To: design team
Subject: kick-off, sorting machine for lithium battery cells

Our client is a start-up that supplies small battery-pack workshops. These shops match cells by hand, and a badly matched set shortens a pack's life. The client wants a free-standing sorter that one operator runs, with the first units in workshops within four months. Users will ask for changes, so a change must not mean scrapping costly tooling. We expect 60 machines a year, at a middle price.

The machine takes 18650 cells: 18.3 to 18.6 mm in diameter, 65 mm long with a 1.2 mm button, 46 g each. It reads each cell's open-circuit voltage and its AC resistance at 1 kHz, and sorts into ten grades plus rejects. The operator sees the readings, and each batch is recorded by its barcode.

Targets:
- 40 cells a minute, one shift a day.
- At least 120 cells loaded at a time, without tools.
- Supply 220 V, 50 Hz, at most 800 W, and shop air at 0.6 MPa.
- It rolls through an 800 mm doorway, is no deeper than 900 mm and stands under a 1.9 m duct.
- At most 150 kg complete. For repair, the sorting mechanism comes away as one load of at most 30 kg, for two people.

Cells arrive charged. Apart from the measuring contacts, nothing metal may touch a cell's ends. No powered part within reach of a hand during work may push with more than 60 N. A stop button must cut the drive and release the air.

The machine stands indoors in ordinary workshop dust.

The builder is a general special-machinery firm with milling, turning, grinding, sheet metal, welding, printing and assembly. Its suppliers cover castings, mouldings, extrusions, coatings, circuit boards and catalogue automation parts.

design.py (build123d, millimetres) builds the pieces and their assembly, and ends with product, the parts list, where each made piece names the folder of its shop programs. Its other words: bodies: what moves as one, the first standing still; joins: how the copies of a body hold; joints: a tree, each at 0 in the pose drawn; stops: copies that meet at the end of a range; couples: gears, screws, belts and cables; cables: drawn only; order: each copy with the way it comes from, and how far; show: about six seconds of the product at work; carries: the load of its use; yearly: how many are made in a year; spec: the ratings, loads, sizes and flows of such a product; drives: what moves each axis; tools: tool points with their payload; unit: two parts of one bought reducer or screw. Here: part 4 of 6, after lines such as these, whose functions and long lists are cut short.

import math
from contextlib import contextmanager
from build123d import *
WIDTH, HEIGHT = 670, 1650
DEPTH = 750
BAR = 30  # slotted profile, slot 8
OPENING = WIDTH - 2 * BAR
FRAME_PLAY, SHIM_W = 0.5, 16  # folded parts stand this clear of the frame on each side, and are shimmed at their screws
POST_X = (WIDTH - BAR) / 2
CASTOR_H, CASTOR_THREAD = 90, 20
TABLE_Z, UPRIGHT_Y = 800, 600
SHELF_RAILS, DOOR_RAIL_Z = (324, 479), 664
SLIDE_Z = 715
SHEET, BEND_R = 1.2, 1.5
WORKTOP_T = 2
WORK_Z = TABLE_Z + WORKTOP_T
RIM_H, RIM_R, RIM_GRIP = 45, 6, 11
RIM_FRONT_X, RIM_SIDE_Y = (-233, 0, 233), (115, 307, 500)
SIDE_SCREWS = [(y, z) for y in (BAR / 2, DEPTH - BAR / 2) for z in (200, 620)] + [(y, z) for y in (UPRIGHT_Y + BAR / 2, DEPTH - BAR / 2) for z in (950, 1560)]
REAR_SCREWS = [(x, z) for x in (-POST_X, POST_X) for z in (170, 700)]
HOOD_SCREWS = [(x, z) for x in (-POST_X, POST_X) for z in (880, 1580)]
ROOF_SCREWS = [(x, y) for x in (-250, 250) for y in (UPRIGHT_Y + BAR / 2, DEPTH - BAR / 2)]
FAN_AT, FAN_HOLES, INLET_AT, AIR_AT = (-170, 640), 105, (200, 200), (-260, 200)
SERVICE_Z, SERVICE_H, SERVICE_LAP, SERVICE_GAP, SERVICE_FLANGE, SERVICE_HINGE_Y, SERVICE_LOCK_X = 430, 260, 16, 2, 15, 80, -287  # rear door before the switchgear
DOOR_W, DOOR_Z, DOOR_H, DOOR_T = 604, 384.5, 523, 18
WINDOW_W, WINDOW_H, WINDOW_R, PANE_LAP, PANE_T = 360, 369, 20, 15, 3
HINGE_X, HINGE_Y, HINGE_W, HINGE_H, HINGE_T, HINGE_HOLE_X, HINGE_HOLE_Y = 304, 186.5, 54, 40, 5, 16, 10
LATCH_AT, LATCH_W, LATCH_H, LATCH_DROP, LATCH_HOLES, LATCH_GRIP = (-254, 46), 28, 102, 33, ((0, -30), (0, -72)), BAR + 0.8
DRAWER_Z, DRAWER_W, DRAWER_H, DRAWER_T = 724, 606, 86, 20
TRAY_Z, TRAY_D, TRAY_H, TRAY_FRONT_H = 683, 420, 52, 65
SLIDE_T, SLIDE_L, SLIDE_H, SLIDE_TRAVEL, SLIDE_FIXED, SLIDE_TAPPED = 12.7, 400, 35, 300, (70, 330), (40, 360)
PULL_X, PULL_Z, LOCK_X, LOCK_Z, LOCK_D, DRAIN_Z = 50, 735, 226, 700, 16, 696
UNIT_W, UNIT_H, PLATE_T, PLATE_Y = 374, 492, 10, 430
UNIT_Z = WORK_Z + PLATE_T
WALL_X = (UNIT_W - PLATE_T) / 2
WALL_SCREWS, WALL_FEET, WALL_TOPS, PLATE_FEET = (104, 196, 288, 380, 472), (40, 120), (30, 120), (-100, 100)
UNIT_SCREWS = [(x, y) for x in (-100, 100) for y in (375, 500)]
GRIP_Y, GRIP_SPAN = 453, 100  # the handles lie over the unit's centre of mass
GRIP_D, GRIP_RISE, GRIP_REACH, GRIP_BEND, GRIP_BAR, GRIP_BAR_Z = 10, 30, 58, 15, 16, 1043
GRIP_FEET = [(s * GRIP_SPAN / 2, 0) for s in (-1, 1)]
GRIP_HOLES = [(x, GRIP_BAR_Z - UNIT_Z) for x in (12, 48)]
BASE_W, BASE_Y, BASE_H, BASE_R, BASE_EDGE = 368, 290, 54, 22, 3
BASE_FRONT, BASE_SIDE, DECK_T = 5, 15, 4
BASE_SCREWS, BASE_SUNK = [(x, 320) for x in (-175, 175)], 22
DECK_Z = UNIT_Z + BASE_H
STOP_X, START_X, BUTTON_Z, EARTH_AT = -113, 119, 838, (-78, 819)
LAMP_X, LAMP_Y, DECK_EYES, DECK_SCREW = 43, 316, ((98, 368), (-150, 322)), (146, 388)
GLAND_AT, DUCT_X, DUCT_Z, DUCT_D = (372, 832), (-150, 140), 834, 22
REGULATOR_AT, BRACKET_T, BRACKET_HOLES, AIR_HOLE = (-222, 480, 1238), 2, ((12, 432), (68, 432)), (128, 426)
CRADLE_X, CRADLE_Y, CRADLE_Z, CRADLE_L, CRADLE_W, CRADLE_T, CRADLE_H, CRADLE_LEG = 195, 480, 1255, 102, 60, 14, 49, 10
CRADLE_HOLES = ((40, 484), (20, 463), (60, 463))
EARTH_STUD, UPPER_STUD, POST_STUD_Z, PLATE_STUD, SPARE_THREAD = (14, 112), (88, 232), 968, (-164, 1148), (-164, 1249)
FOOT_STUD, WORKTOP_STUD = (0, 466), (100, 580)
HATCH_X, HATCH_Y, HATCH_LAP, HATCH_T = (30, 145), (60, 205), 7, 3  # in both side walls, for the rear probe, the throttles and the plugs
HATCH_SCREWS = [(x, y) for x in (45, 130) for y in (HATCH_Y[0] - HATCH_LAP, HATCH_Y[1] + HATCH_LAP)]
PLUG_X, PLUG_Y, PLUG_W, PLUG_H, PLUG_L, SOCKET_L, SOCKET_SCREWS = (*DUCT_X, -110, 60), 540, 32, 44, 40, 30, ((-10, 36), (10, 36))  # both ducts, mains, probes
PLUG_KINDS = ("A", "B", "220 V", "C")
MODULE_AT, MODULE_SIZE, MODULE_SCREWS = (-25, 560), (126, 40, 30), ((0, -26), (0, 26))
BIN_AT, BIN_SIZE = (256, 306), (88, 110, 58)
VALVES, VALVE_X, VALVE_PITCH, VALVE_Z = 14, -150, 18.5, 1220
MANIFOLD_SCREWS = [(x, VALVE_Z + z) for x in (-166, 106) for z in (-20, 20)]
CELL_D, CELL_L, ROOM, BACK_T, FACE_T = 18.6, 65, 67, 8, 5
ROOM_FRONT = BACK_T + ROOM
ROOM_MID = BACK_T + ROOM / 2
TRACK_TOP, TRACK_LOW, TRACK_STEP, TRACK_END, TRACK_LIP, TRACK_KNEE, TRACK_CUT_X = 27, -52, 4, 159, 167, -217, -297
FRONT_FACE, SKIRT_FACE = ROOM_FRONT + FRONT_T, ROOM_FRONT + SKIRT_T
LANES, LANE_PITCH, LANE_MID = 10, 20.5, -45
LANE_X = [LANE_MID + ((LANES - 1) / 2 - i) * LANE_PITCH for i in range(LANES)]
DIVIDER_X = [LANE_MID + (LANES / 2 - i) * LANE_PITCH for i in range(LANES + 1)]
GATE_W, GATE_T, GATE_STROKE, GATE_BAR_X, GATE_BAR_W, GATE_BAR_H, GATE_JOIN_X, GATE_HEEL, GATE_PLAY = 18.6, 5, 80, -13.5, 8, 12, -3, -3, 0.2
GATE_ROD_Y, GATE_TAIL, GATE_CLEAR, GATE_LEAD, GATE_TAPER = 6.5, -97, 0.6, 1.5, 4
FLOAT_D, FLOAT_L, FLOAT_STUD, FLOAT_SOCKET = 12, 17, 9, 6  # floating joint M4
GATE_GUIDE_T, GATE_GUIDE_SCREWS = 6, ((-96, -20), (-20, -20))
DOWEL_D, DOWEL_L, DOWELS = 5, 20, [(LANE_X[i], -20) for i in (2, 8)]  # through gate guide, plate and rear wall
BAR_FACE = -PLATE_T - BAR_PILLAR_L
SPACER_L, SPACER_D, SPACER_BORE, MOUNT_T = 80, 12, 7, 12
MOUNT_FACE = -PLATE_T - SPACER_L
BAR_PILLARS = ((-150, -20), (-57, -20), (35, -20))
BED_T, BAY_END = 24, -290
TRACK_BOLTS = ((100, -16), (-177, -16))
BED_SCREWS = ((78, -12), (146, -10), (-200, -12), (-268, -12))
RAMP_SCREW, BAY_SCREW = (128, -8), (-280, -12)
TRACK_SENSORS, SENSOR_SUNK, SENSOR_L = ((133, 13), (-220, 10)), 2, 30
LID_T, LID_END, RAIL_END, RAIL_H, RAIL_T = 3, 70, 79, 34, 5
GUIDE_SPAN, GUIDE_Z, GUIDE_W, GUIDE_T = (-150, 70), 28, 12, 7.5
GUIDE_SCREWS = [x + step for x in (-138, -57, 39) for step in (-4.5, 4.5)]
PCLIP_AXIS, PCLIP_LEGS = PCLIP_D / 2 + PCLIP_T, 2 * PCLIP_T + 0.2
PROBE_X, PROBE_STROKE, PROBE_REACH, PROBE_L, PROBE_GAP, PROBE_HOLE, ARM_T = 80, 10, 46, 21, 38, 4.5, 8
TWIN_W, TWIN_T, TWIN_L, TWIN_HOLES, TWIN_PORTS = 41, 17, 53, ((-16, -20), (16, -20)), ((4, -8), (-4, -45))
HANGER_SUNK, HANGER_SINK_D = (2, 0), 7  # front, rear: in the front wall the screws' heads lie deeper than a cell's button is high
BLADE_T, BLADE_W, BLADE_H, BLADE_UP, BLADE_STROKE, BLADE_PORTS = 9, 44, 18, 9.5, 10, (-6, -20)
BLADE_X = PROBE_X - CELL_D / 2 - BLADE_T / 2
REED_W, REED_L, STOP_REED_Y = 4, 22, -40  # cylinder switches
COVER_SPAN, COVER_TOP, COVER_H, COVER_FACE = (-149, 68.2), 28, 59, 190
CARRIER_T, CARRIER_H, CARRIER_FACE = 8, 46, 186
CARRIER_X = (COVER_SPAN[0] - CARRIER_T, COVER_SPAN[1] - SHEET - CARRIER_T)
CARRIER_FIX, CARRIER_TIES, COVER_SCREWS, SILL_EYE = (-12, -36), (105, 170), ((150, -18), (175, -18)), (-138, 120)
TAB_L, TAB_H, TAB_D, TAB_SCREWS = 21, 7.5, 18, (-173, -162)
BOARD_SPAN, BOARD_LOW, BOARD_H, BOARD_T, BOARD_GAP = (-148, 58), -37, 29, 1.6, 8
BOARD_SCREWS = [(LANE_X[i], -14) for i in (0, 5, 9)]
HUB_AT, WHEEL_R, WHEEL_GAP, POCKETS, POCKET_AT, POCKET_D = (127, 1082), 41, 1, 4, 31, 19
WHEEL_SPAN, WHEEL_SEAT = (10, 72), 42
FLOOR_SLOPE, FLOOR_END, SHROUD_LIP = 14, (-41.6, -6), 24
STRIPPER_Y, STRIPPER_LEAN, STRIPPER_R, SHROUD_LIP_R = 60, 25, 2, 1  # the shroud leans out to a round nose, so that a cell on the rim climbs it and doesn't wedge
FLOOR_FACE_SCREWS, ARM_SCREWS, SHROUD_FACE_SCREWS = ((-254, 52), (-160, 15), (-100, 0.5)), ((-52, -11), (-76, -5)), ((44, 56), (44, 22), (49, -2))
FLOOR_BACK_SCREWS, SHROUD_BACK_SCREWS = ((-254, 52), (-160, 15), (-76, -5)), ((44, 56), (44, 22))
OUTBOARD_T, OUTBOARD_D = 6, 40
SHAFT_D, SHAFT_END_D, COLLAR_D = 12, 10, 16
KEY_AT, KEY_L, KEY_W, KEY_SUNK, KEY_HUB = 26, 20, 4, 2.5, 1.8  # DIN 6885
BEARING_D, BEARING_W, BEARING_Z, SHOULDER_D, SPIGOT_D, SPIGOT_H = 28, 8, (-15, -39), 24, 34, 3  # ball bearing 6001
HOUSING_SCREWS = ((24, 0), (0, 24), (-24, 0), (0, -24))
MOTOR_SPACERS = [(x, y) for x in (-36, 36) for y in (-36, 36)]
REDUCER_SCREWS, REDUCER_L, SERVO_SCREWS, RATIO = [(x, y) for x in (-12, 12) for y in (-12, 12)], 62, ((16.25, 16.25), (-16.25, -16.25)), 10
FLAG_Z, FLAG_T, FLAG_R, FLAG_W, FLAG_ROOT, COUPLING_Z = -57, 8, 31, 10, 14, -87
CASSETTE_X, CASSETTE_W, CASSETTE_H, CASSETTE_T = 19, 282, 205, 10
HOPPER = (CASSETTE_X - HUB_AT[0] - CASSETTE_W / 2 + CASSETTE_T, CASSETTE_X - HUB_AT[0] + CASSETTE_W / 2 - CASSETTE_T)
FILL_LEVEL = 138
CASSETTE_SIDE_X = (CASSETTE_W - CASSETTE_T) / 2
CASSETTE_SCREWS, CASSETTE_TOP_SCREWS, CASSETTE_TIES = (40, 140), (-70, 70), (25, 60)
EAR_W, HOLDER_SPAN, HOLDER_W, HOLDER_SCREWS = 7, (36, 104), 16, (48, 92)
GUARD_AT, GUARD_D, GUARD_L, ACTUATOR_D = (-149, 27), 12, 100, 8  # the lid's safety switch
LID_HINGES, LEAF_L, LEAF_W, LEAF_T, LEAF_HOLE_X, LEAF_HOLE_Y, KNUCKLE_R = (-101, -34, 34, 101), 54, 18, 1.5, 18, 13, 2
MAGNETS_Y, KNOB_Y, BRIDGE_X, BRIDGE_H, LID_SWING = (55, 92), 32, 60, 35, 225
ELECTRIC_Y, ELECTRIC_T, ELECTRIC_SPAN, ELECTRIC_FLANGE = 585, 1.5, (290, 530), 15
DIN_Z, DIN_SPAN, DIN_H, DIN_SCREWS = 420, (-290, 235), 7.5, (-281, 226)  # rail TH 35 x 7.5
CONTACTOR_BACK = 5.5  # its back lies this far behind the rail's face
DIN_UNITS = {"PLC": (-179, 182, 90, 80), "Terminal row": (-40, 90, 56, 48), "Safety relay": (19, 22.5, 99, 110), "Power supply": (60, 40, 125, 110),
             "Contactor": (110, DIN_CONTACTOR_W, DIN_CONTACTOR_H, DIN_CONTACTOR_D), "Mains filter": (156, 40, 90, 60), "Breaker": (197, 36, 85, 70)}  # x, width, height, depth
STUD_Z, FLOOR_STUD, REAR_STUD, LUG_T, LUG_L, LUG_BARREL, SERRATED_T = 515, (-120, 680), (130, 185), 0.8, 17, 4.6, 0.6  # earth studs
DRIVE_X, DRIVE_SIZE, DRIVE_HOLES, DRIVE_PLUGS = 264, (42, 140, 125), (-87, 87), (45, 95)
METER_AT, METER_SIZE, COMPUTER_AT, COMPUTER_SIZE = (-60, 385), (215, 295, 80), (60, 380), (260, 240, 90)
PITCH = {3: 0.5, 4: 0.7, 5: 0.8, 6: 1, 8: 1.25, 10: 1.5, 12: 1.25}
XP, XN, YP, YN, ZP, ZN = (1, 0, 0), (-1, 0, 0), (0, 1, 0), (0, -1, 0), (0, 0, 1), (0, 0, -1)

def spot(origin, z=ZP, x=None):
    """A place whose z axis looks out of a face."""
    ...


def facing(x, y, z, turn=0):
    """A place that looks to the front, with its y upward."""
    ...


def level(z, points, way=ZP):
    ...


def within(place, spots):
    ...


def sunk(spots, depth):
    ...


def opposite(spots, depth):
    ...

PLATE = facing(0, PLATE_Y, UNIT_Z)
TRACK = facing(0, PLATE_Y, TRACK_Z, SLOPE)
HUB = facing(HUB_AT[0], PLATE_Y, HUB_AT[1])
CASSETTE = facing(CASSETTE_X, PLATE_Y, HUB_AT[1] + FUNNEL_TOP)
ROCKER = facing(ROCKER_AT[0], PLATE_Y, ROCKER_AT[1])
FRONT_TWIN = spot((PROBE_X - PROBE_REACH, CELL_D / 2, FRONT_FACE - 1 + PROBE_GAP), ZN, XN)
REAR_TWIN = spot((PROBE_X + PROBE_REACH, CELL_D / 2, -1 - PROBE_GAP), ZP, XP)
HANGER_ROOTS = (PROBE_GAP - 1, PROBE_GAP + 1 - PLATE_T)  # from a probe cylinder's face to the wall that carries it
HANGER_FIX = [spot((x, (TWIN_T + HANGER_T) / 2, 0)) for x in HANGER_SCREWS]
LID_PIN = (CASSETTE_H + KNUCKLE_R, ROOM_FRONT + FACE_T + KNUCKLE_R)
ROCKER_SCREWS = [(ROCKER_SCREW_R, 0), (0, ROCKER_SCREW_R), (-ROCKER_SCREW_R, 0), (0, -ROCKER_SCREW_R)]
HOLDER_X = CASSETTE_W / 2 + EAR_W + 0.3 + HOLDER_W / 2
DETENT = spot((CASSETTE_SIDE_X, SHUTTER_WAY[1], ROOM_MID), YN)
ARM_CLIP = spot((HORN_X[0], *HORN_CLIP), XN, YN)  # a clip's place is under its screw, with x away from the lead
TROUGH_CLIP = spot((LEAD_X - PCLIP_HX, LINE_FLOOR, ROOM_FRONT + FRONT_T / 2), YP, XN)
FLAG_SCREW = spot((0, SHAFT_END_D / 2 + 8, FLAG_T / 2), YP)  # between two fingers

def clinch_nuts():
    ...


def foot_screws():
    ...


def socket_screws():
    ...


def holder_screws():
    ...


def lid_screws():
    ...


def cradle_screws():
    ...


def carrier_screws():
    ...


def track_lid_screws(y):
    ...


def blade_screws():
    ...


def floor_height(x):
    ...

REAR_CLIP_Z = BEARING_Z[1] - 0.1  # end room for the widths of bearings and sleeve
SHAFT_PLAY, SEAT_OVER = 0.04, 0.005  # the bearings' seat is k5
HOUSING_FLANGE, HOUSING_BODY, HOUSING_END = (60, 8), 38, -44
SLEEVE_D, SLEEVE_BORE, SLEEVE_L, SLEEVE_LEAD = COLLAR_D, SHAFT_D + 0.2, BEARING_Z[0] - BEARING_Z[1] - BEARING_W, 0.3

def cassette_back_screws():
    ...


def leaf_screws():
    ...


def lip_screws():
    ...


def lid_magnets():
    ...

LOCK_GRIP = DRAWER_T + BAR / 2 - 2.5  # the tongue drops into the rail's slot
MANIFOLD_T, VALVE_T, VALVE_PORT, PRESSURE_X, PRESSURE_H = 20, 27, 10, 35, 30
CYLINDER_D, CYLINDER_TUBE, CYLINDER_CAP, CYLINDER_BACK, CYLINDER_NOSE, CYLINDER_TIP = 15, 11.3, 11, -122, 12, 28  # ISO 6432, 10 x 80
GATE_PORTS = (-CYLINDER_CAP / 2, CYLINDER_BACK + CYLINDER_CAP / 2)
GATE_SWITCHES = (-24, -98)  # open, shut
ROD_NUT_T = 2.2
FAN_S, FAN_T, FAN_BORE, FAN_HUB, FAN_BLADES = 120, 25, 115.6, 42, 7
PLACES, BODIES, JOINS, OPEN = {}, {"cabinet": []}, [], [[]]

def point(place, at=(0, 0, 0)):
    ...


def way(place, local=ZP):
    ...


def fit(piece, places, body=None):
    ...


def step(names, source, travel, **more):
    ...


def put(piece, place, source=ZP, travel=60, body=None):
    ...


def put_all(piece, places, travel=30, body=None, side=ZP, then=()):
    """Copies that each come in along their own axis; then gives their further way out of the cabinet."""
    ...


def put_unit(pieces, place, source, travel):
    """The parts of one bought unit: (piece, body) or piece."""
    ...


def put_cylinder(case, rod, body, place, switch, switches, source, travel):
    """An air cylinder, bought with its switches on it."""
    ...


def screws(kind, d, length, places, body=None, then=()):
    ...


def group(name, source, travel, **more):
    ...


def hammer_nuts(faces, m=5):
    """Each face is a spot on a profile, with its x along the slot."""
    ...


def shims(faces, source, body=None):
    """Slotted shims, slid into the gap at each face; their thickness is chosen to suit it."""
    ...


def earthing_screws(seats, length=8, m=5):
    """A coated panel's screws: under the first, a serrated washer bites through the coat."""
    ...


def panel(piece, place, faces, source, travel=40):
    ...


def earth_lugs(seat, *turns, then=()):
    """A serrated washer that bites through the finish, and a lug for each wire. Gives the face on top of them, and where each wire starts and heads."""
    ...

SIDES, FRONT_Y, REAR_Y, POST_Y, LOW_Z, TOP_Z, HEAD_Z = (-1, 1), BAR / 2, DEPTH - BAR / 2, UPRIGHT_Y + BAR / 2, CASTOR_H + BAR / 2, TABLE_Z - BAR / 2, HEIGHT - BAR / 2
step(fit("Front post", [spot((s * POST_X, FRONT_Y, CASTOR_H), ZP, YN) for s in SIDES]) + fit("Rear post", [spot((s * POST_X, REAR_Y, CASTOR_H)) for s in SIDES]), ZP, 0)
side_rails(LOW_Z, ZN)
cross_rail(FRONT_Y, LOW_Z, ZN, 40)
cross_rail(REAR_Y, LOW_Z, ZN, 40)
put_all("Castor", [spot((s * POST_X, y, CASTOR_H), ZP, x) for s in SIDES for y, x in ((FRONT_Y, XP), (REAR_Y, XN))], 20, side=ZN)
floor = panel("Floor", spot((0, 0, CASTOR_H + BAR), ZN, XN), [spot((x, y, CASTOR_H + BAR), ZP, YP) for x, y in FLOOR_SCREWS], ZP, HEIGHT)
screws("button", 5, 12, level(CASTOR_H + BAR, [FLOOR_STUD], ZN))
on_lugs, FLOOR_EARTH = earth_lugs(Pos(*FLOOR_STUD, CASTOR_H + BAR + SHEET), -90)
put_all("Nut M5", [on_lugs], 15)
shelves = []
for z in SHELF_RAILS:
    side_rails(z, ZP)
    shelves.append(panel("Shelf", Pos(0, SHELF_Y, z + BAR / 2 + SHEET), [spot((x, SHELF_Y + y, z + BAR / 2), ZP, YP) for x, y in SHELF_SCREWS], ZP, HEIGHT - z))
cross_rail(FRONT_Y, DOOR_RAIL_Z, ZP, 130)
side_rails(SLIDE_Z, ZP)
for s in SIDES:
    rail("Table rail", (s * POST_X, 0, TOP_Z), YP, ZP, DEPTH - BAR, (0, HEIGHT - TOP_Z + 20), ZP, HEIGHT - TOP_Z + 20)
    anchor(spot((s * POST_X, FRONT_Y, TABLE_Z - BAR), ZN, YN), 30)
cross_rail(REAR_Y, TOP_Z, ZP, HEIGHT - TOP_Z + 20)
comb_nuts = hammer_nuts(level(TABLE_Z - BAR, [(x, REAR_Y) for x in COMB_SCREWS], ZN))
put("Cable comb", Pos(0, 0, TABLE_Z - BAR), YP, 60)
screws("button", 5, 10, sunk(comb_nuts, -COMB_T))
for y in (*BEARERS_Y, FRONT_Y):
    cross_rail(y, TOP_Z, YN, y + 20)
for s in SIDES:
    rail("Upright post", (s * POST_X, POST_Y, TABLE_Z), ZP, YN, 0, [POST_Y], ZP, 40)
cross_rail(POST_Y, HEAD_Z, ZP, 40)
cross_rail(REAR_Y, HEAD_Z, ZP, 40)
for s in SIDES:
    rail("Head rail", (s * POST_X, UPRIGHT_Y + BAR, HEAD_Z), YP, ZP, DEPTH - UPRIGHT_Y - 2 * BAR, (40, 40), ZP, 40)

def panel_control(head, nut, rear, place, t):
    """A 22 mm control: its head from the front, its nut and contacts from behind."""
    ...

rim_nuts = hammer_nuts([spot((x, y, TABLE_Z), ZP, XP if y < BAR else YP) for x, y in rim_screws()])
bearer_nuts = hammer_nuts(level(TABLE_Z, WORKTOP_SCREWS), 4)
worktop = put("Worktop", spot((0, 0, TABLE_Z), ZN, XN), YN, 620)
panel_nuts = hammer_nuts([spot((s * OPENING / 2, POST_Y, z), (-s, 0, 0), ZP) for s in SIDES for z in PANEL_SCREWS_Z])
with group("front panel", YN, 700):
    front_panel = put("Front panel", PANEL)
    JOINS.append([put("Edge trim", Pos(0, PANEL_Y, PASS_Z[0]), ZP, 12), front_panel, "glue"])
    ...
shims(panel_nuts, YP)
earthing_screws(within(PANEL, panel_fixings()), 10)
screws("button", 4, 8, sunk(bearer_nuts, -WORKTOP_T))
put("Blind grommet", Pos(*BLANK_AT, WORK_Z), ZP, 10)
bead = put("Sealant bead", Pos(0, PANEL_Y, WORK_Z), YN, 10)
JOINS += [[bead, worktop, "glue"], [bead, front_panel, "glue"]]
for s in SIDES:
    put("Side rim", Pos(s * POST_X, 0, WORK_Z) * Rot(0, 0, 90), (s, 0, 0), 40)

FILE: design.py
screws("cap", 5, 20, sunk(rim_nuts[len(RIM_FRONT_X):], -WORKTOP_T - RIM_GRIP))

# The bench unit
WALLS = [spot((s * WALL_X, PLATE_Y + PLATE_T, UNIT_Z), XP, YP) for s in SIDES]
REGULATOR = Pos(REGULATOR_AT)
CRADLE = Pos(CRADLE_X, CRADLE_Y, CRADLE_Z)
MANIFOLD = facing(0, PLATE_Y + PLATE_T, VALVE_Z)
PRESSURE = MANIFOLD * Pos(PRESSURE_X, -30)
REDUCER = HUB * Pos(0, 0, MOUNT_FACE - MOUNT_T)
SERVO = REDUCER * Pos(0, 0, -REDUCER_L)
BLADE = TRACK * spot((BLADE_X, -BED_T, ROOM_MID), YP, XP)
BOARD = TRACK * spot((sum(BOARD_SPAN) / 2, BOARD_LOW, SKIRT_FACE + BOARD_GAP + BOARD_T), ZN, XN)
GATE_CYLINDERS = [TRACK * Pos(x + GATE_BAR_X, GATE_ROD_Y, BAR_FACE - MOUNT_T) for x in LANE_X]
GATE_THROTTLES = [[c * spot((0, CYLINDER_D / 2, z), YP, ZN) for z in GATE_PORTS] for c in GATE_CYLINDERS]
STOP_THROTTLES = [BLADE * spot((7, 0, z), XP, YP) for z in BLADE_PORTS]
PROBE_THROTTLES = [[twin * spot((TWIN_W / 2, y, z), XP, mouth) for y, z in TWIN_PORTS] for twin, mouth in ((FRONT_TWIN, ZP), (REAR_TWIN, ZN))]
PROBE_SWITCH, STOP_SWITCH = Pos(0, (REED_W - TWIN_T) / 2, REED_L / 2 - TWIN_L), Pos(0, 12 + REED_W / 2, -2 - REED_L / 2)
PROBE_TIPS = [TRACK * twin * Pos(-PROBE_REACH, 0, PROBE_GAP - PROBE_L) for twin in (FRONT_TWIN, REAR_TWIN)]


def lead_clip(place, length, body=None):
    put("Lead clip", place, way(place), 15, body)
    screws("button", 4, length, sunk([place], -PCLIP_LEGS), body)


def probe_station(k, body):
    """Hanger, cylinder, arm and probe, built aside."""
    twin = TRACK * (FRONT_TWIN, REAR_TWIN)[k]
    with group(body, way(twin, ZN), 40 + 140 * k):
        put("Probe hanger", twin * Pos(0, 0, HANGER_ROOTS[k]))
        put_cylinder("Probe cylinder", "Probe slide", body, twin, "Probe switch", [PROBE_SWITCH], way(twin, YN), 30)
        screws("cap", 3, 20, [twin * spot((x, 3.5 - TWIN_T / 2, z), YN) for x, z in TWIN_HOLES])
        arm = twin * Pos(0, 0, PROBE_GAP - PROBE_L - ARM_T)
        put("Probe arm", arm, way(twin), 90, body)
        screws("cap", 3, 10, within(arm, level(ARM_T - 3.5, [(-15, 0), (15, 0)])), body)  # with thread lock
        put("Probe", PROBE_TIPS[k], way(twin, ZN), 35, body)
        lead_clip(arm * ARM_CLIP, 8, body)
        put_all("Throttle", within(TRACK, PROBE_THROTTLES[k]), 10)
    screws("flat", 3, 16, within(twin * Pos(0, 0, HANGER_ROOTS[k] + PLATE_T - HANGER_SUNK[k]), HANGER_FIX))


with group("bench unit", YN, 720):
    mechanism_plate = put("Mechanism plate", PLATE)
    probe_station(1, "rear probe")
    put("Left wall", WALLS[0], XN, 30)
    put("Right wall", WALLS[1], XP, 30)
    screws("cap", 4, 16, within(PLATE, level(-4.5, [(s * WALL_X, y) for s in SIDES for y in WALL_SCREWS])))
    on_lugs, UPPER_EARTH = earth_lugs(WALLS[1] * Pos(*UPPER_STUD, PLATE_T / 2), 0)
    screws("button", 5, 10, [on_lugs])
    on_lugs, OUTER_EARTH, LOWER_EARTH = earth_lugs(WALLS[1] * Pos(*EARTH_STUD, PLATE_T / 2), 195, 270)
    screws("button", 5, 20, [on_lugs])
    on_lugs, LEFT_EARTH = earth_lugs(WALLS[0] * Pos(*EARTH_STUD, PLATE_T / 2), 270)
    screws("button", 5, 10, [on_lugs])
    on_lugs, PLATE_EARTH = earth_lugs(spot((PLATE_STUD[0], PLATE_Y + PLATE_T, PLATE_STUD[1]), YP), 90)
    screws("button", 5, 10, [on_lugs])
    on_lugs, INNER_EARTH = earth_lugs(WALLS[1] * spot((*EARTH_STUD, -PLATE_T / 2), ZN), 90)
    put_all("Nut M5", [on_lugs], 15)
    put("Foot plate", Pos(0, 0, WORK_Z), ZN, 20)
    screws("flat", 4, 20, level(WORK_Z, foot_screws(), ZN))
    on_lugs, *FOOT_EARTHS = earth_lugs(Pos(*FOOT_STUD, UNIT_Z), -15, 35, 145, 195)
    screws("button", 5, 12, [on_lugs])
    for x, kind in zip(PLUG_X, PLUG_KINDS):
        put_unit([f"Unit socket {kind}", f"Unit plug {kind}"], Pos(x, PLUG_Y, UNIT_Z), YP, 110)
    put("Input module", Pos(*MODULE_AT, UNIT_Z), YP, 80)
    screws("button", 4, 10, level(UNIT_Z + 3, socket_screws()))
    put_all("Bar pillar", within(TRACK, level(BAR_FACE, BAR_PILLARS)), 170, side=ZN)
    screws("flat", 6, 20, within(TRACK, level(0, BAR_PILLARS)))
    put_all("Duct grommet", [spot((x, PLATE_Y + PLATE_T, DUCT_Z), YP) for x in DUCT_X], 20)

    UPWARD = way(TRACK, YP)
    with group("track", None, 0, path=[[round(62 * v, 2) for v in UPWARD], [0, -200, 0]]):
        put("Rear wall", TRACK)
        with group("upper bed", YN, 80):
            put("Upper bed", TRACK)
            put_cylinder("Stop cylinder", "Stop rod", "release stop", BLADE, "Stop switch", [STOP_SWITCH], way(BLADE, ZN), 25)
            screws("flat", 3, 10, within(TRACK, blade_screws()))
            blade = BLADE * Pos(0, 0, BED_T + BLADE_UP - BLADE_H) * Rot(0, 0, 90)
            put("Stop blade", blade, UPWARD, 35, "release stop")
            screws("cap", 3, 16, [blade * Pos(0, 0, BLADE_H - 8)], "release stop")  # with thread lock
            put_all("Throttle", STOP_THROTTLES, 10)
        put("Lower bed", TRACK, YN, 80)
        screws("flat", 4, 20, within(TRACK, level(0, BED_SCREWS, ZN)))
        step(fit("Divider", [TRACK * spot((x, 0, ROOM_MID), XP, ZN) for x in DIVIDER_X]), YN, 80)
        with group("front wall", YN, 20):
            front_wall = put("Front wall", TRACK)
            JOINS += [[insert, front_wall, "press"] for insert in put_all("Insert", within(TRACK, track_lid_screws(TRACK_TOP)), 8)]  # knurled, and melted in
            put_all("Board standoff", within(TRACK, level(SKIRT_FACE, BOARD_SCREWS)), 10)
            put("Lane board", BOARD, YN, 40)
            screws("button", 3, 6, within(TRACK, level(SKIRT_FACE + BOARD_GAP + BOARD_T, BOARD_SCREWS)))
            probe_station(0, "front probe")
            put("Carrier stop", TRACK, YN, 20)
            screws("cap", 3, 25, within(TRACK, level(SKIRT_FACE + TAB_D, [(x, TRACK_STEP - TAB_H / 2) for x in TAB_SCREWS])))
            with group("carrier", YN, 120):
                put("Carrier sill", TRACK)
                put_all("Sill grommet", [TRACK * spot((SILL_EYE[0], -CARRIER_H, SILL_EYE[1]), YN)], 15)
                for x, s in zip(CARRIER_X, SIDES):
                    put("Carrier end", TRACK * Pos(x, 0), way(TRACK, (s, 0, 0)), 20)
                screws("button", 3, 16, [TRACK * spot((x + CARRIER_T * (s > 0), CARRIER_T / 2 - CARRIER_H, z), (s, 0, 0)) for x, s in zip(CARRIER_X, SIDES) for z in CARRIER_TIES])
            screws("flat", 3, 16, within(TRACK, level(ROOM_FRONT, carrier_screws(), ZN)))
            put_all("Track sensor", within(TRACK, level(ROOM_FRONT + SENSOR_SUNK, TRACK_SENSORS)), 14)
        screws("cap", 3, 16, within(TRACK, level(SKIRT_FACE, [RAMP_SCREW])))
        put("Bay screw", TRACK * Pos(*BAY_SCREW, SKIRT_FACE) * Rot(0, 0, 45), YN, 25)
        put("Line trough", TRACK, YP, 90)
        lead_clip(TRACK * TROUGH_CLIP, 10)
        with group("track lid", UPWARD, 20):
            put("Track lid", TRACK)
            put("Entry guide", TRACK, way(TRACK, YN), 15)
            put("Upper guide", TRACK, way(TRACK, YN), 15)
            screws("button", 3, 10, [TRACK * spot((x, TRACK_TOP + LID_T, GUIDE_Z), YP) for x in GUIDE_SCREWS])
        screws("flat", 3, 8, within(TRACK, track_lid_screws(TRACK_TOP + LID_T)))
    JOINS += [[pin, mechanism_plate, "press"] for pin in put_all("Dowel", within(TRACK, level(-PLATE_T - GATE_GUIDE_T, DOWELS)), 170, side=ZN)]
    put_all("Track washer", within(TRACK, level(SKIRT_FACE, TRACK_BOLTS)), 110)
    screws("cap", 8, 100, within(TRACK, level(SKIRT_FACE + 2, TRACK_BOLTS)))
    for s, name in zip(SIDES, ("left handle", "right handle")):
        with group(name, (s, 0, 0), 20):
            bar = Pos(s * (UNIT_W + GRIP_BAR) / 2, GRIP_Y, GRIP_BAR_Z) * Rot(0, 0, 90)
            put("Handle bar", bar)
            put("Carrying handle", bar * Pos(0, 0, GRIP_BAR / 2) * Rot(0, 0, 90 + 90 * s), ZP, 20)
            screws("button", 6, 25, within(bar, level(-GRIP_BAR / 2, GRIP_FEET, ZN)))
    screws("button", 6, 25, [w * spot((x, y, -s * PLATE_T / 2), (0, 0, -s)) for s, w in zip(SIDES, WALLS) for x, y in GRIP_HOLES])
    with group("button base", YN, 160):
        base = put("Button base", Pos(0, 0, UNIT_Z))
        stop, start = (facing(x, BASE_Y, BUTTON_Z, 90) for x in (STOP_X, START_X))
        put("Stop collar", stop, YN, 10)
        panel_control(["Stop body", "Stop head", "Stop lock"], "Stop nut", "Stop contacts", stop * Pos(0, 0, 1), BASE_FRONT + 1)
        panel_control(["Button barrel", "Button cap"], "Button nut", "Button contact", start, BASE_FRONT)
        for s, colour in zip(SIDES, ("Red", "Green")):
            panel_control([f"{colour} lamp bezel", f"{colour} lamp lens"], f"{colour} lamp nut", None, Pos(s * LAMP_X, LAMP_Y, DECK_Z), DECK_T)
        put_all("Deck grommet", level(DECK_Z, DECK_EYES), 12)
        put_all("Cable gland", [spot((s * BASE_W / 2, *GLAND_AT), (s, 0, 0)) for s in SIDES], 12)
        on_lugs, DECK_EARTH = earth_lugs(Pos(*DECK_SCREW, DECK_Z), 0)
        screws("button", 4, 6, [facing(EARTH_AT[0], BASE_Y, EARTH_AT[1]), on_lugs])
        JOINS.append([put("Lane liner", Pos(0, 0, DECK_Z), ZP, 10), base, "glue"])
    screws("cap", 4, 40, level(DECK_Z - BASE_SUNK, BASE_SCREWS))

    GATES = [f"gate {i + 1}" for i in range(LANES)]
    step([fit("Gate", [TRACK * Pos(x, 0)], body)[0] for x, body in zip(LANE_X, GATES)], YP, 260)
    put("Gate guide", TRACK, YP, 170)
    screws("button", 4, 12, within(TRACK, level(-PLATE_T - GATE_GUIDE_T, GATE_GUIDE_SCREWS, ZN)))
    step([fit("Floating joint", [TRACK * Pos(x + GATE_BAR_X, GATE_ROD_Y, GATE_TAIL)], body)[0] for x, body in zip(LANE_X, GATES)], YP, 90)  # with thread lock
    with group("gate cylinders", YP, 100):
        put("Cylinder bar", TRACK)
        for place, body in zip(GATE_CYLINDERS, GATES):  # each nose is turned until its ports are up, and set with thread lock
            put_cylinder("Gate cylinder", "Gate rod", body, place, "Gate switch", [Pos(0, 0, z) for z in GATE_SWITCHES], YP, 35)
        step([fit("Rod nut", [TRACK * Pos(x + GATE_BAR_X, GATE_ROD_Y, GATE_TAIL - FLOAT_L - ROD_NUT_T)], body)[0] for x, body in zip(LANE_X, GATES)], YN, 15)
        put_all("Throttle", [t for pair in GATE_THROTTLES for t in pair], 10)
    screws("cap", 6, 25, within(TRACK, level(BAR_FACE - MOUNT_T, BAR_PILLARS, ZN)))  # then each floating joint's case is spun on to its rod, and locked
    put("Gate cover", TRACK * spot((0, COVER_TOP, 0), YP, XP), UPWARD, 70)
    screws("button", 3, 12, [TRACK * spot((CARRIER_X[0], y, z), XN) for z, y in COVER_SCREWS])  # their tips peg the cover's left flange
    screws("button", 3, 8, [TRACK * spot((COVER_SPAN[1], y, z), XP) for z, y in COVER_SCREWS])

    with group("wheel bearing", YP, 260):
        put("Bearing housing", HUB)
        with group("wheel spindle", YN, 75):  # the shaft stands on its collar in a hollow anvil, and each bearing is pressed on by its inner ring; the outer rings slide into the housing
            shaft = put("Wheel shaft", HUB, body="feed wheel")
            for z in BEARING_Z:
                _, inner = put_unit(["Bearing outer ring", ("Bearing inner ring", "feed wheel")], HUB * Pos(0, 0, z), YP, 70)
                JOINS.append([shaft, inner, "press"])
                if z == BEARING_Z[0]:
                    put("Bearing sleeve", HUB * Pos(0, 0, z - SLEEVE_L), YP, 70, "feed wheel")
            JOINS.append([put("Circlip", HUB * Pos(0, 0, REAR_CLIP_Z - 1.05), YP, 40, "feed wheel"), shaft, "snap"])
    screws("cap", 4, 16, within(HUB, level(-PLATE_T - HOUSING_FLANGE[1], HOUSING_SCREWS, ZN)))
    put("Funnel back", HUB, YN, 100)
    put("Funnel floor", HUB * Pos(0, 0, BACK_T), YN, 100)
    put("Wheel shroud", HUB * Pos(0, 0, BACK_T), YN, 100)
    screws("cap", 4, 30, within(HUB, level(-PLATE_T, FLOOR_BACK_SCREWS + SHROUD_BACK_SCREWS, ZN)))
    JOINS.append([put("Key", HUB * spot((SHAFT_D / 2 - KEY_SUNK, 0, KEY_AT), XP, ZP), XP, 8, "feed wheel"), shaft, "press"])
    wheel = put("Feed wheel", HUB, YN, 90, "feed wheel")
    JOINS.append([put("Circlip", HUB * Pos(0, 0, WHEEL_SEAT + 0.05), YN, 55, "feed wheel"), shaft, "snap"])
    FLAG = HUB * Pos(0, 0, FLAG_Z) * Rot(0, 0, 180 / POCKETS)
    put("Home flag", FLAG, YP, 170, "feed wheel")
    screws("set", 4, 8, [FLAG * FLAG_SCREW * Pos(0, 0, -SHAFT_PLAY / 2)], "feed wheel")  # with thread lock
    coupling = put("Coupling", HUB * Pos(0, 0, COUPLING_Z), YP, 140, "feed wheel")
    put_all("Spacer", within(HUB, level(MOUNT_FACE, MOTOR_SPACERS)), 170, side=ZN)
    with group("feed drive", YP, 100):
        put("Motor plate", HUB * Pos(0, 0, MOUNT_FACE))
        _, output, hub = put_unit(["Reducer case", ("Reducer output", "feed wheel"), ("Reducer input", "servo rotor")], REDUCER, YP, 35)
        screws("cap", 4, 20, within(HUB, level(MOUNT_FACE, REDUCER_SCREWS)))
        servo, rotor = put_unit(["Servo case", ("Servo rotor", "servo rotor")], SERVO, YP, 35)
        screws("cap", 4, 12, within(SERVO, level(-5, SERVO_SCREWS, ZN)))
        HOME = HUB * spot((0, FLAG_R, FLAG_Z - 1), ZN)
        put("Home sensor", HOME, YP, 50)
    screws("cap", 6, 100, within(HUB, level(MOUNT_FACE - MOUNT_T, MOTOR_SPACERS, ZN)))
    JOINS += [[coupling, shaft, "clamp"], [coupling, output, "clamp"], [hub, rotor, "clamp"]]
    stations = [MANIFOLD * Pos(VALVE_X + i * VALVE_PITCH, 0, -MANIFOLD_T) for i in range(VALVES)]
    step(fit("Manifold", [MANIFOLD]) + fit("Dump valve", stations[:1]) + fit("Valve", stations[1:]) + fit("Valve regulator", stations[-2:]) + fit("Pressure switch", [PRESSURE]), ZP, 160)
    screws("cap", 4, 25, within(MANIFOLD, level(-MANIFOLD_T, [(x, z - VALVE_Z) for x, z in MANIFOLD_SCREWS], ZN)))
    SEATED = CASSETTE * spot((-CASSETTE_SIDE_X, CASSETTE_SCREWS[1], -0.3), ZN)  # it sees the head of a screw in the cassette's back
    put("Cassette sensor", SEATED, YP, 15)
    GUARD = CASSETTE * spot((*GUARD_AT, ROOM_FRONT - 1), ZN)
    put("Lid switch", GUARD, YP, 250)
    with group("power switch", YN, 35):
        plate = put("Switch plate", ROCKER)
        rocker_seat = ROCKER * Pos(0, 0, BRACKET_T) * Rot(0, 0, 90)
        rocker, _ = put_unit(["Rocker housing", "Rocker"], rocker_seat, YN, 35)
        JOINS.append([rocker, plate, "snap"])
    earthing_screws(within(ROCKER, level(BRACKET_T, ROCKER_SCREWS)), 8, 3)
    JOINS.append([put("Rocker boot", rocker_seat, YP, 160), rocker, "press"])
    for s in SIDES:
        holder = CASSETTE * Pos(s * HOLDER_X, sum(HOLDER_SPAN) / 2) * Rot(0, 0, 90 - 90 * s)
        put("Cassette holder", holder, YN, 30)
        put("Cassette keeper", holder * Pos(0, 0, BACK_T + 0.3), YN, 30)
    screws("button", 4, 20, within(CASSETTE, level(BACK_T + 6.3, holder_screws())))
    put("Housing lid", Pos(0, PLATE_Y, UNIT_Z + UNIT_H), ZP, 20)
    earthing_screws(level(UNIT_Z + UNIT_H + BRACKET_T, [(x, PLATE_Y + y) for x, y in lid_screws()]), 10, 4)
    for s, wall in zip(SIDES, WALLS):
        put("Hatch", wall * Pos(0, 0, s * (PLATE_T + HATCH_T) / 2), (s, 0, 0), 20)
        screws("button", 4, 10, within(wall, level(s * (PLATE_T / 2 + HATCH_T), HATCH_SCREWS, (0, 0, s))))
    put("Regulator bracket", REGULATOR * Pos(0, 0, 26), XN, 20)
    screws("button", 5, 10, within(WALLS[0], level(-PLATE_T / 2 - BRACKET_T, BRACKET_HOLES, ZN)))
    put_unit(["Regulator", "Regulator bowl"], REGULATOR, ZN, 40)
    put("Regulator ring", REGULATOR * Pos(0, 0, 26), ZP, 40)
    put_all("Cradle spacer", within(WALLS[1], level(PLATE_T / 2, CRADLE_HOLES)), 15)
    cradle = put("Scanner cradle", CRADLE, XP, 20)
    screws("button", 5, 25, within(CRADLE, cradle_screws()))
UNDER_TABLE = [[0, 0, -50], [0, -DEPTH, 0]]
screws("button", 6, 10, level(TABLE_Z, UNIT_SCREWS, ZN), then=UNDER_TABLE)
on_lugs, WORKTOP_EARTH = earth_lugs(spot((*WORKTOP_STUD, TABLE_Z), ZN), -90, then=UNDER_TABLE)
screws("button", 5, 12, [on_lugs], then=UNDER_TABLE)

on_lugs, *POST_EARTHS = earth_lugs(*hammer_nuts([spot((POST_X, UPRIGHT_Y, POST_STUD_Z), YN, ZP)]), 75, 160)
screws("button", 5, 10, [on_lugs])
put("Front rim", Pos(0, BAR / 2, WORK_Z), YN, 40)
screws("cap", 5, 20, sunk(rim_nuts[: len(RIM_FRONT_X)], -WORKTOP_T - RIM_GRIP))

# Electrics
ELECTRIC = facing(0, ELECTRIC_Y, 0)
DIN_Y = ELECTRIC_Y + ELECTRIC_T + DIN_H
DRIVE = spot((DRIVE_X, ELECTRIC_Y + ELECTRIC_T, DIN_Z), YP, XN)
JOINS.append([put("Meter", Pos(*METER_AT, SHELF_RAILS[1] + BAR / 2 + SHEET), YN, 560), shelves[1], "rests"])
JOINS.append([put("Computer", Pos(*COMPUTER_AT, CASTOR_H + BAR + SHEET), YP, 520), floor, "rests"])
electric_nuts = hammer_nuts([spot((s * OPENING / 2, ELECTRIC_Y + ELECTRIC_FLANGE, z), (-s, 0, 0), YP) for s in SIDES for z in SHELF_RAILS])
with group("electric plate", YP, 180):
    electric_plate = put("Electric plate", ELECTRIC)
    JOINS += [[nut, electric_plate, "press"] for nut in put_all("Clinch nut", within(ELECTRIC, level(0, clinch_nuts())), 8)]
    din_rail = put("DIN rail", spot((0, DIN_Y, DIN_Z), YP, XN), YP, 20)
    screws("button", 4, 6, [spot((x, ELECTRIC_Y + ELECTRIC_T + 1, DIN_Z), YP) for x in DIN_SCREWS])
    for name, (x, *_) in DIN_UNITS.items():
        back = CONTACTOR_BACK if name == "Contactor" else 0
        JOINS.append([put(name, spot((x, DIN_Y - back, DIN_Z), YP, XN), YP, 30), din_rail, "snap"])
    screws("button", 5, 12, [ELECTRIC * Pos(0, STUD_Z)])
    on_lugs, SUPPLY_EARTH, UNIT_EARTH = earth_lugs(spot((0, ELECTRIC_Y + ELECTRIC_T, STUD_Z), YP), 90, -90)
    put_all("Nut M5", [on_lugs], 15)
shims(electric_nuts, YP)
screws("button", 5, 10, sunk(electric_nuts, -FRAME_PLAY - ELECTRIC_T))
put("Servo drive", DRIVE, YP, 180)
screws("button", 4, 8, within(DRIVE, level(3, [(0, y) for y in DRIVE_HOLES])))

# Drawer
SLIDES = [spot((s * OPENING / 2, 0, SLIDE_Z), (-s, 0, 0), YP) for s in SIDES]
slide_nuts = hammer_nuts([slide * Pos(x, 0) for slide in SLIDES for x in SLIDE_FIXED], 4)
slides = [put_unit(["Slide channel", ("Slide runner", "drawer")], slide, YN, 420) for slide in SLIDES]
screws("button", 4, 8, sunk(slide_nuts, -SHEET), then=[[0, -DEPTH, 0]])
DRAWER, OVER_TRAY = facing(0, -DRAWER_T, 0), [[0, 0, 38], [0, DEPTH, 0]]
LOCKS = {"left lock": DRAWER * Pos(-LOCK_X, LOCK_Z), "right lock": DRAWER * Pos(LOCK_X, LOCK_Z)}
with group("drawer", YN, 450):
    tray = put("Drawer tray", spot((0, 0, TRAY_Z), ZN, XN), body="drawer")
    put("Drawer front", DRAWER * Pos(0, DRAWER_Z), YN, 30, "drawer")
    step(fit("Pull post", [DRAWER * Pos(s * PULL_X, PULL_Z) for s in SIDES], "drawer") + fit("Pull bar", [DRAWER * Pos(0, PULL_Z)], "drawer"), YN, 20)
    screws("button", 5, 12, within(DRAWER, level(-2 * SHEET, [(s * PULL_X, PULL_Z) for s in SIDES], ZN)), "drawer", then=[[0, 0, DRAWER_H]])
    for body, lock in LOCKS.items():
        put_unit([("Lock barrel", "drawer"), ("Lock knob", body)], lock, YN, 45)
        put("Lock nut", lock * Pos(0, 0, -2 * SHEET - 3), YP, 40, "drawer")
        put("Lock cam", lock * Pos(0, 0, -LOCK_GRIP - 3), YP, 10, body)
    JOINS.append([put("Keyboard", Pos(0, 130, TRAY_Z + SHEET), ZP, 70, "drawer"), tray, "rests"])
    JOINS.append([put("Shutter", Pos(0, 250, TRAY_Z + SHEET), ZP, 70, "drawer"), tray, "rests"])
    JOINS.append([put("Cell pick", Pos(-95, 35, TRAY_Z + SHEET), ZP, 70, "drawer"), tray, "rests"])
runner_threads = [slide * Pos(x, 0, SLIDE_T) for slide in SLIDES for x in SLIDE_TAPPED]
shims(runner_threads, ZP, "drawer")
screws("button", 4, 6, sunk(runner_threads, -FRAME_PLAY - SHEET), "drawer", then=OVER_TRAY)


# Door
def post_leaf_holes(hinges):
    return [h * spot((HINGE_HOLE_X, s * HINGE_HOLE_Y, 0), ZP, YP) for h in hinges for s in SIDES]


def door_hinges(hinges, body):
    for h in hinges:
        put_unit(["Post leaf", ("Door leaf", body)], h, way(h), 15)
    holes = [h * Pos(-HINGE_HOLE_X, s * HINGE_HOLE_Y) for h in hinges for s in SIDES]
    screws("flat", 5, 12, sunk(holes, -HINGE_T), body)
    put_all("Serrated washer", opposite(holes, SHEET), 20, body)
    put_all("Nut M5", opposite(holes, SHEET + SERRATED_T), 20, body)


DOOR = facing(0, 0, DOOR_Z)
HINGES = [DOOR * Pos(HINGE_X, s * HINGE_Y) for s in SIDES]
LATCH = DOOR * Pos(*LATCH_AT)
hinge_nuts = hammer_nuts(post_leaf_holes(HINGES))
with group("door", YN, 60):
    door = put("Door", DOOR, body="door")
    JOINS.append([put("Door pane", DOOR * Pos(0, 0, -SHEET - PANE_T), YP, 25, "door"), door, "glue"])  # by adhesive tape, drawn with no thickness
    door_hinges(HINGES, "door")
    put_unit([("Latch case", "door"), ("Latch lever", "latch")], LATCH, YN, 40)
    screws("button", 4, 6, within(LATCH, level(-SHEET, LATCH_HOLES, ZN)), "door")
screws("flat", 5, 12, sunk(hinge_nuts, -HINGE_T))
put("Latch cam", LATCH * Pos(0, 0, -LATCH_GRIP - 3) * Rot(0, 0, 180), YP, 10, "latch")

# Outer panels
REAR = facing(0, DEPTH + SHEET, 0)
FAN, INLET = REAR * Pos(*FAN_AT, SHEET), REAR * spot((*INLET_AT, 0), ZN, XN)
rear_nuts = hammer_nuts([spot((x, DEPTH, z), YP, ZP) for x, z in REAR_SCREWS])
SERVICE = spot((0, DEPTH + SHEET, SERVICE_Z), YP, XN)
SERVICE_HINGES, SERVICE_LOCK = [SERVICE * Pos(HINGE_X, s * SERVICE_HINGE_Y) for s in SIDES], SERVICE * Pos(SERVICE_LOCK_X, 0) * Rot(0, 0, 180)
service_nuts = hammer_nuts(sunk(post_leaf_holes(SERVICE_HINGES), SHEET))
with group("rear panel", YP, 60):
    put("Rear panel", REAR)
    put_unit(["Fan frame", "Fan rotor"], FAN, YN, 30)
    fan_holes = [(x * FAN_HOLES / 2, y * FAN_HOLES / 2) for x in SIDES for y in SIDES]
    screws("button", 4, 35, within(FAN, level(-SHEET, fan_holes, ZN)))
    put_all("Lock nut M4", within(FAN, level(FAN_T, fan_holes)), 15)
    inlet, _ = put_unit(["Mains inlet", "Inlet rocker"], INLET, YP, 45)
    screws("flat", 3, 8, within(INLET, level(3.16, [(s * 20, 0) for s in SIDES])))
    put_all("Nut M3", within(INLET, level(-SHEET, [(s * 20, 0) for s in SIDES], ZN)), 35)
    JOINS.append([put("Inlet boot", INLET, YN, 45), inlet, "press"])
    screws("button", 5, 12, [REAR * spot((*REAR_STUD, 0), ZN)])
    on_lugs, PANEL_EARTH = earth_lugs(REAR * Pos(*REAR_STUD, SHEET), 90)
    put_all("Nut M5", [on_lugs], 15)
    put("Air inlet", REAR * spot((*AIR_AT, 0), ZN), YP, 25)
    put("Lock nut", REAR * Pos(*AIR_AT, SHEET), YN, 25)
screws("button", 5, 8, sunk(rear_nuts, -SHEET))
with group("service door", YP, 60):
    service_door = put("Service door", SERVICE, body="service door")
    door_hinges(SERVICE_HINGES, "service door")
    service_lock = put_unit([("Lock barrel", "service door"), ("Lock knob", "service lock")], SERVICE_LOCK, YP, 45)
    put("Lock nut", SERVICE_LOCK * Pos(0, 0, -SHEET - 3), YN, 40, "service door")
screws("flat", 5, 12, sunk(service_nuts, -SHEET - HINGE_T))
put("Lock cam", SERVICE_LOCK * Pos(0, 0, -LOCK_GRIP - 3), YN, 3.5, "service lock")
for s in SIDES:
    panel("Side panel", spot((s * (WIDTH + SHEET) / 2 - SHEET / 2, 0, 0), XP, YP), [spot((s * WIDTH / 2, y, z), (s, 0, 0), ZP) for y, z in SIDE_SCREWS], (s, 0, 0))
panel("Rear hood", REAR, [spot((x, DEPTH, z), YP, ZP) for x, z in HOOD_SCREWS], YP)
panel("Roof", Pos(0, 0, HEIGHT), level(HEIGHT, ROOF_SCREWS), ZP)


# The load, and the cassette over it
def heap():
    """Cells let fall one by one, each to the lowest place that is left."""
    r, rim_r, pitch = CELL_D / 2 + 0.01, WHEEL_R + CELL_D / 2 + 0.01, CELL_D + 0.01
    xs = [HOPPER[0] + r + i / 50 for i in range(round(50 * (HOPPER[1] - HOPPER[0] - 2 * r)) + 1)]
    slope, lean = math.radians(FLOOR_SLOPE), math.radians(STRIPPER_LEAN)
    ys = [max(floor_height(x) + r / math.cos(slope), STRIPPER_Y + (r - (HOPPER[1] - x) * math.cos(lean)) / math.sin(lean), math.sqrt(rim_r**2 - x**2) if abs(x) < rim_r else -r) for x in xs]
    cells = []
    while (y := min(ys)) < FILL_LEVEL:
        x = xs[ys.index(y)]
        cells.append((x, y))
        ys = [max(b, y + math.sqrt(pitch**2 - (a - x) ** 2)) if abs(a - x) < pitch else b for a, b in zip(xs, ys)]
    return cells


def cell_at(x, y):
    return HUB * Pos(x, y, ROOM_MID - CELL_L / 2)


SAG = (POCKET_D - CELL_D) / 2
step(fit("Cell", [cell_at(x, y - SAG) for x, y in ((-POCKET_AT, 0), (0, POCKET_AT), (POCKET_AT, 0))], "feed wheel"), YN, 90)
for x, y in heap():
    put("Cell", cell_at(x, y), YN, 90)
put("Funnel face", HUB * Pos(0, 0, ROOM_FRONT), YN, 30)
screws("button", 4, 16, within(HUB, level(ROOM_FRONT + FACE_T, FLOOR_FACE_SCREWS + SHROUD_FACE_SCREWS)))
OUTBOARD = HUB * Pos(0, 0, ROOM_FRONT + FACE_T)
with group("outboard arm", YN, 20):
    arm = put("Outboard arm", OUTBOARD)
    JOINS.append([put("Nose bush", OUTBOARD * Pos(0, 0, OUTBOARD_T), YN, 12), arm, "snap"])
screws("button", 4, 20, within(OUTBOARD, level(OUTBOARD_T, ARM_SCREWS)))
LID = CASSETTE * Pos(0, 0, ROOM_FRONT)
with group("cassette", ZP, 220):
    put("Cassette back", CASSETTE, body="cassette")
    put("Cassette top", CASSETTE, YN, 80, "cassette")
    put("Cassette handle", CASSETTE * Pos(0, CASSETTE_H, ROOM_MID), ZP, 20, "cassette")
    screws("flat", 5, 20, [CASSETTE * spot((s * BRIDGE_X, CASSETTE_H - CASSETTE_T, ROOM_MID), YN) for s in SIDES], "cassette")
    cassette_sides = [put(piece, CASSETTE, (s, 0, 0), 20, "cassette") for s, piece in zip(SIDES, ("Cassette left", "Cassette right"))]
    screws("flat", 3, 16, within(CASSETTE, level(0, cassette_back_screws(), ZN)) + [CASSETTE * spot((s * CASSETTE_W / 2, CASSETTE_H - CASSETTE_T / 2, z), (s, 0, 0)) for s in SIDES for z in CASSETTE_TIES], "cassette")
    JOINS.append([put("Ball plunger", CASSETTE * DETENT, ZN, 20, "cassette"), cassette_sides[1], "press"])
    put("Cassette lip", LID, YN, 20, "cassette")
    screws("button", 4, 25, within(LID, lip_screws()), "cassette")
    put_all("Threaded magnet", within(LID, level(0, lid_magnets())), 12, "cassette")
    with group("cassette lid", ZP, 200):
        lid = put("Cassette lid", LID, body="cassette lid")
        pull_magnets = put_all("Magnet", within(LID, level(0, lid_magnets())), 10, "cassette lid", ZN)
        JOINS += [[m, lid, "glue"] for m in pull_magnets]
        JOINS.append([put("Coded magnet", LID * Pos(*GUARD_AT), YP, 10, "cassette lid"), lid, "glue"])
        knob, *inserts = within(LID, level(FACE_T, [(0, KNOB_Y), *[(x, LID_PIN[0] - LEAF_HOLE_Y) for x in leaf_screws()]]))
        JOINS += [[insert, lid, "press"] for insert in put_all("Insert", [knob, *inserts], 8, "cassette lid")]  # knurled, and melted in
        catch = put_unit([("Catch pivot", "cassette lid"), ("Lid knob", "lid catch")], knob, YN, 15)  # the nylon patch on its stud holds it in the insert
        for x in LID_HINGES:
            pin = CASSETTE * Pos(x, *LID_PIN)
            step(fit("Top leaf", [pin * spot((0, 0, 0), YP, XN)], "cassette") + fit("Lid leaf", [pin], "cassette lid"), YN, 25)
        screws("button", 3, 6, sunk(inserts, -LEAF_T), "cassette lid")
    screws("button", 3, 10, [CASSETTE * spot((x, CASSETTE_H + LEAF_T, LID_PIN[1] - LEAF_HOLE_Y), YP) for x in leaf_screws()], "cassette")
SCANNER = CRADLE * Pos(0, 0, CRADLE_T - 0.5)
JOINS.append([put("Scanner", SCANNER, XP, 130), cradle, "rests"])
JOINS.append([put("Parts bin", Pos(*BIN_AT, WORK_Z), ZP, 90), worktop, "rests"])


# Pieces
ACETAL, ALU, ALU_SHEET, STEEL_SHEET, STAINLESS, PROFILE, CLEAR_PC = "acetal (POM)", "aluminium 6061-T6", "aluminium 5052-H32", "steel DC01", "stainless steel 304", "aluminium 6063-T6", "PC"
MADE = {
    (PROFILE, "aluminium"): ["Front post", "Rear post", "Upright post", "Cross rail", "Side rail", "Table rail", "Head rail"],
    (STEEL_SHEET, "#f1efe6 paint"): ["Side panel", "Rear panel", "Service door", "Rear hood", "Roof", "Floor", "Shelf", "Front panel", "Door", "Drawer front", "Drawer tray", "Gate cover"],
    ("galvanised steel DX51D", "zinc steel"): ["Electric plate"],
    (STAINLESS, "stainless steel"): ["Worktop"],
    (STEEL_SHEET, "black paint"): ["Regulator bracket"],
    (ALU_SHEET, "aluminium"): ["Housing lid", "Switch plate"],
    (ALU, "aluminium"): ["Foot plate", "Mechanism plate", "Left wall", "Right wall", "Handle bar", "Cylinder bar", "Bar pillar", "Spacer", "Probe hanger", "Carrier end", "Carrier sill", "Carrier stop",
                         "Bearing housing", "Bearing sleeve", "Motor plate", "Cassette keeper"],
    (ALU, "#17171a anodised"): ["Button base"],
    ("steel C45", "blackened steel"): ["Wheel shaft", "Home flag"],
    (ACETAL, "white plastic"): ["Front rim", "Side rim", "Divider", "Feed wheel", "Probe arm", "Shutter"],
    (ACETAL, "black plastic"): ["Scanner cradle", "Front wall", "Rear wall", "Upper bed", "Lower bed", "Gate", "Stop blade", "Track lid", "Entry guide", "Upper guide", "Line trough", "Gate guide",
                                "Funnel back", "Funnel floor", "Wheel shroud", "Outboard arm", "Cassette back", "Cassette left", "Cassette right", "Cassette top", "Cassette holder", "Cable comb"],
    (CLEAR_PC, "clear"): ["Funnel face", "Cassette lid", "Cassette lip", "Hatch"],
    ("acrylic", "smoked clear"): ["Door pane"],
    ("rubber NBR", "black rubber"): ["Lane liner"],
    ("FR4", "green plastic"): ["Lane board"],
}
SCREW_NORMS = {"Cap screw ": "ISO4762 ", "Button screw ": "ISO7380 ", "Flat screw ": "ISO10642 ", "Tapping screw ": "TAPPING ", "Set screw ": "ISO4026 ", "Nut ": "ISO4032 "}


def threads(male, d, spots, length, pitch=None):
    """Threads that run from each spot against its z axis, male or not."""
    return [{"male": male, "d": d, "pitch": pitch or PITCH[d], "from": point(s), "to": point(s, (0, 0, -length))} for s in spots]


def unit(name, material, *parts):
    """One bought unit: each part is (piece, finish, grams, threads)."""
    return {piece: {"bought": name, "material": material, "finish": finish, "grams": grams, **({"threads": sum(more, [])} if more else {})} for piece, finish, grams, *more in parts}


def barrel(length, d=22, pitch=1.5):
    return threads(True, d, [Pos()], length, pitch)


def ring_thread(length, d=22, pitch=1.5):
    return threads(False, d, [Pos(0, 0, -2)], length, pitch)


BLACK, GREY, ZINC, CHROME, SILVER = "black plastic", "grey plastic", "zinc steel", "chrome", "aluminium"
PIECES = {piece: {"folder": piece.lower().replace(" ", "_"), "material": material, "finish": finish} for (material, finish), names in MADE.items() for piece in names}
PIECES |= {piece: {"bought": piece.replace(kind, norm)} for piece in PLACES for kind, norm in SCREW_NORMS.items() if piece.startswith(kind)}
PIECES |= {"Rod nut": {"bought": "ISO4035 M4"}, "Lock nut M4": {"bought": "ISO10511 M4"}, "Clinch nut": {"bought": "CLINCH M4"}, "Insert": {"bought": "INSERT M3x4"}, "Magnet": {"bought": "MAGNET 6x3"},
           "Dowel": {"bought": f"ISO2338 {DOWEL_D}x{DOWEL_L}"}, "Bearing outer ring": {"bought": "BEARING 6001"}, "Bearing inner ring": {"bought": "BEARING 6001"},
           "Cell": {"bought": "lithium cell 18650, the work", "material": "steel", "finish": "#f2a9b0 plastic", "grams": 46, "prop": True}}
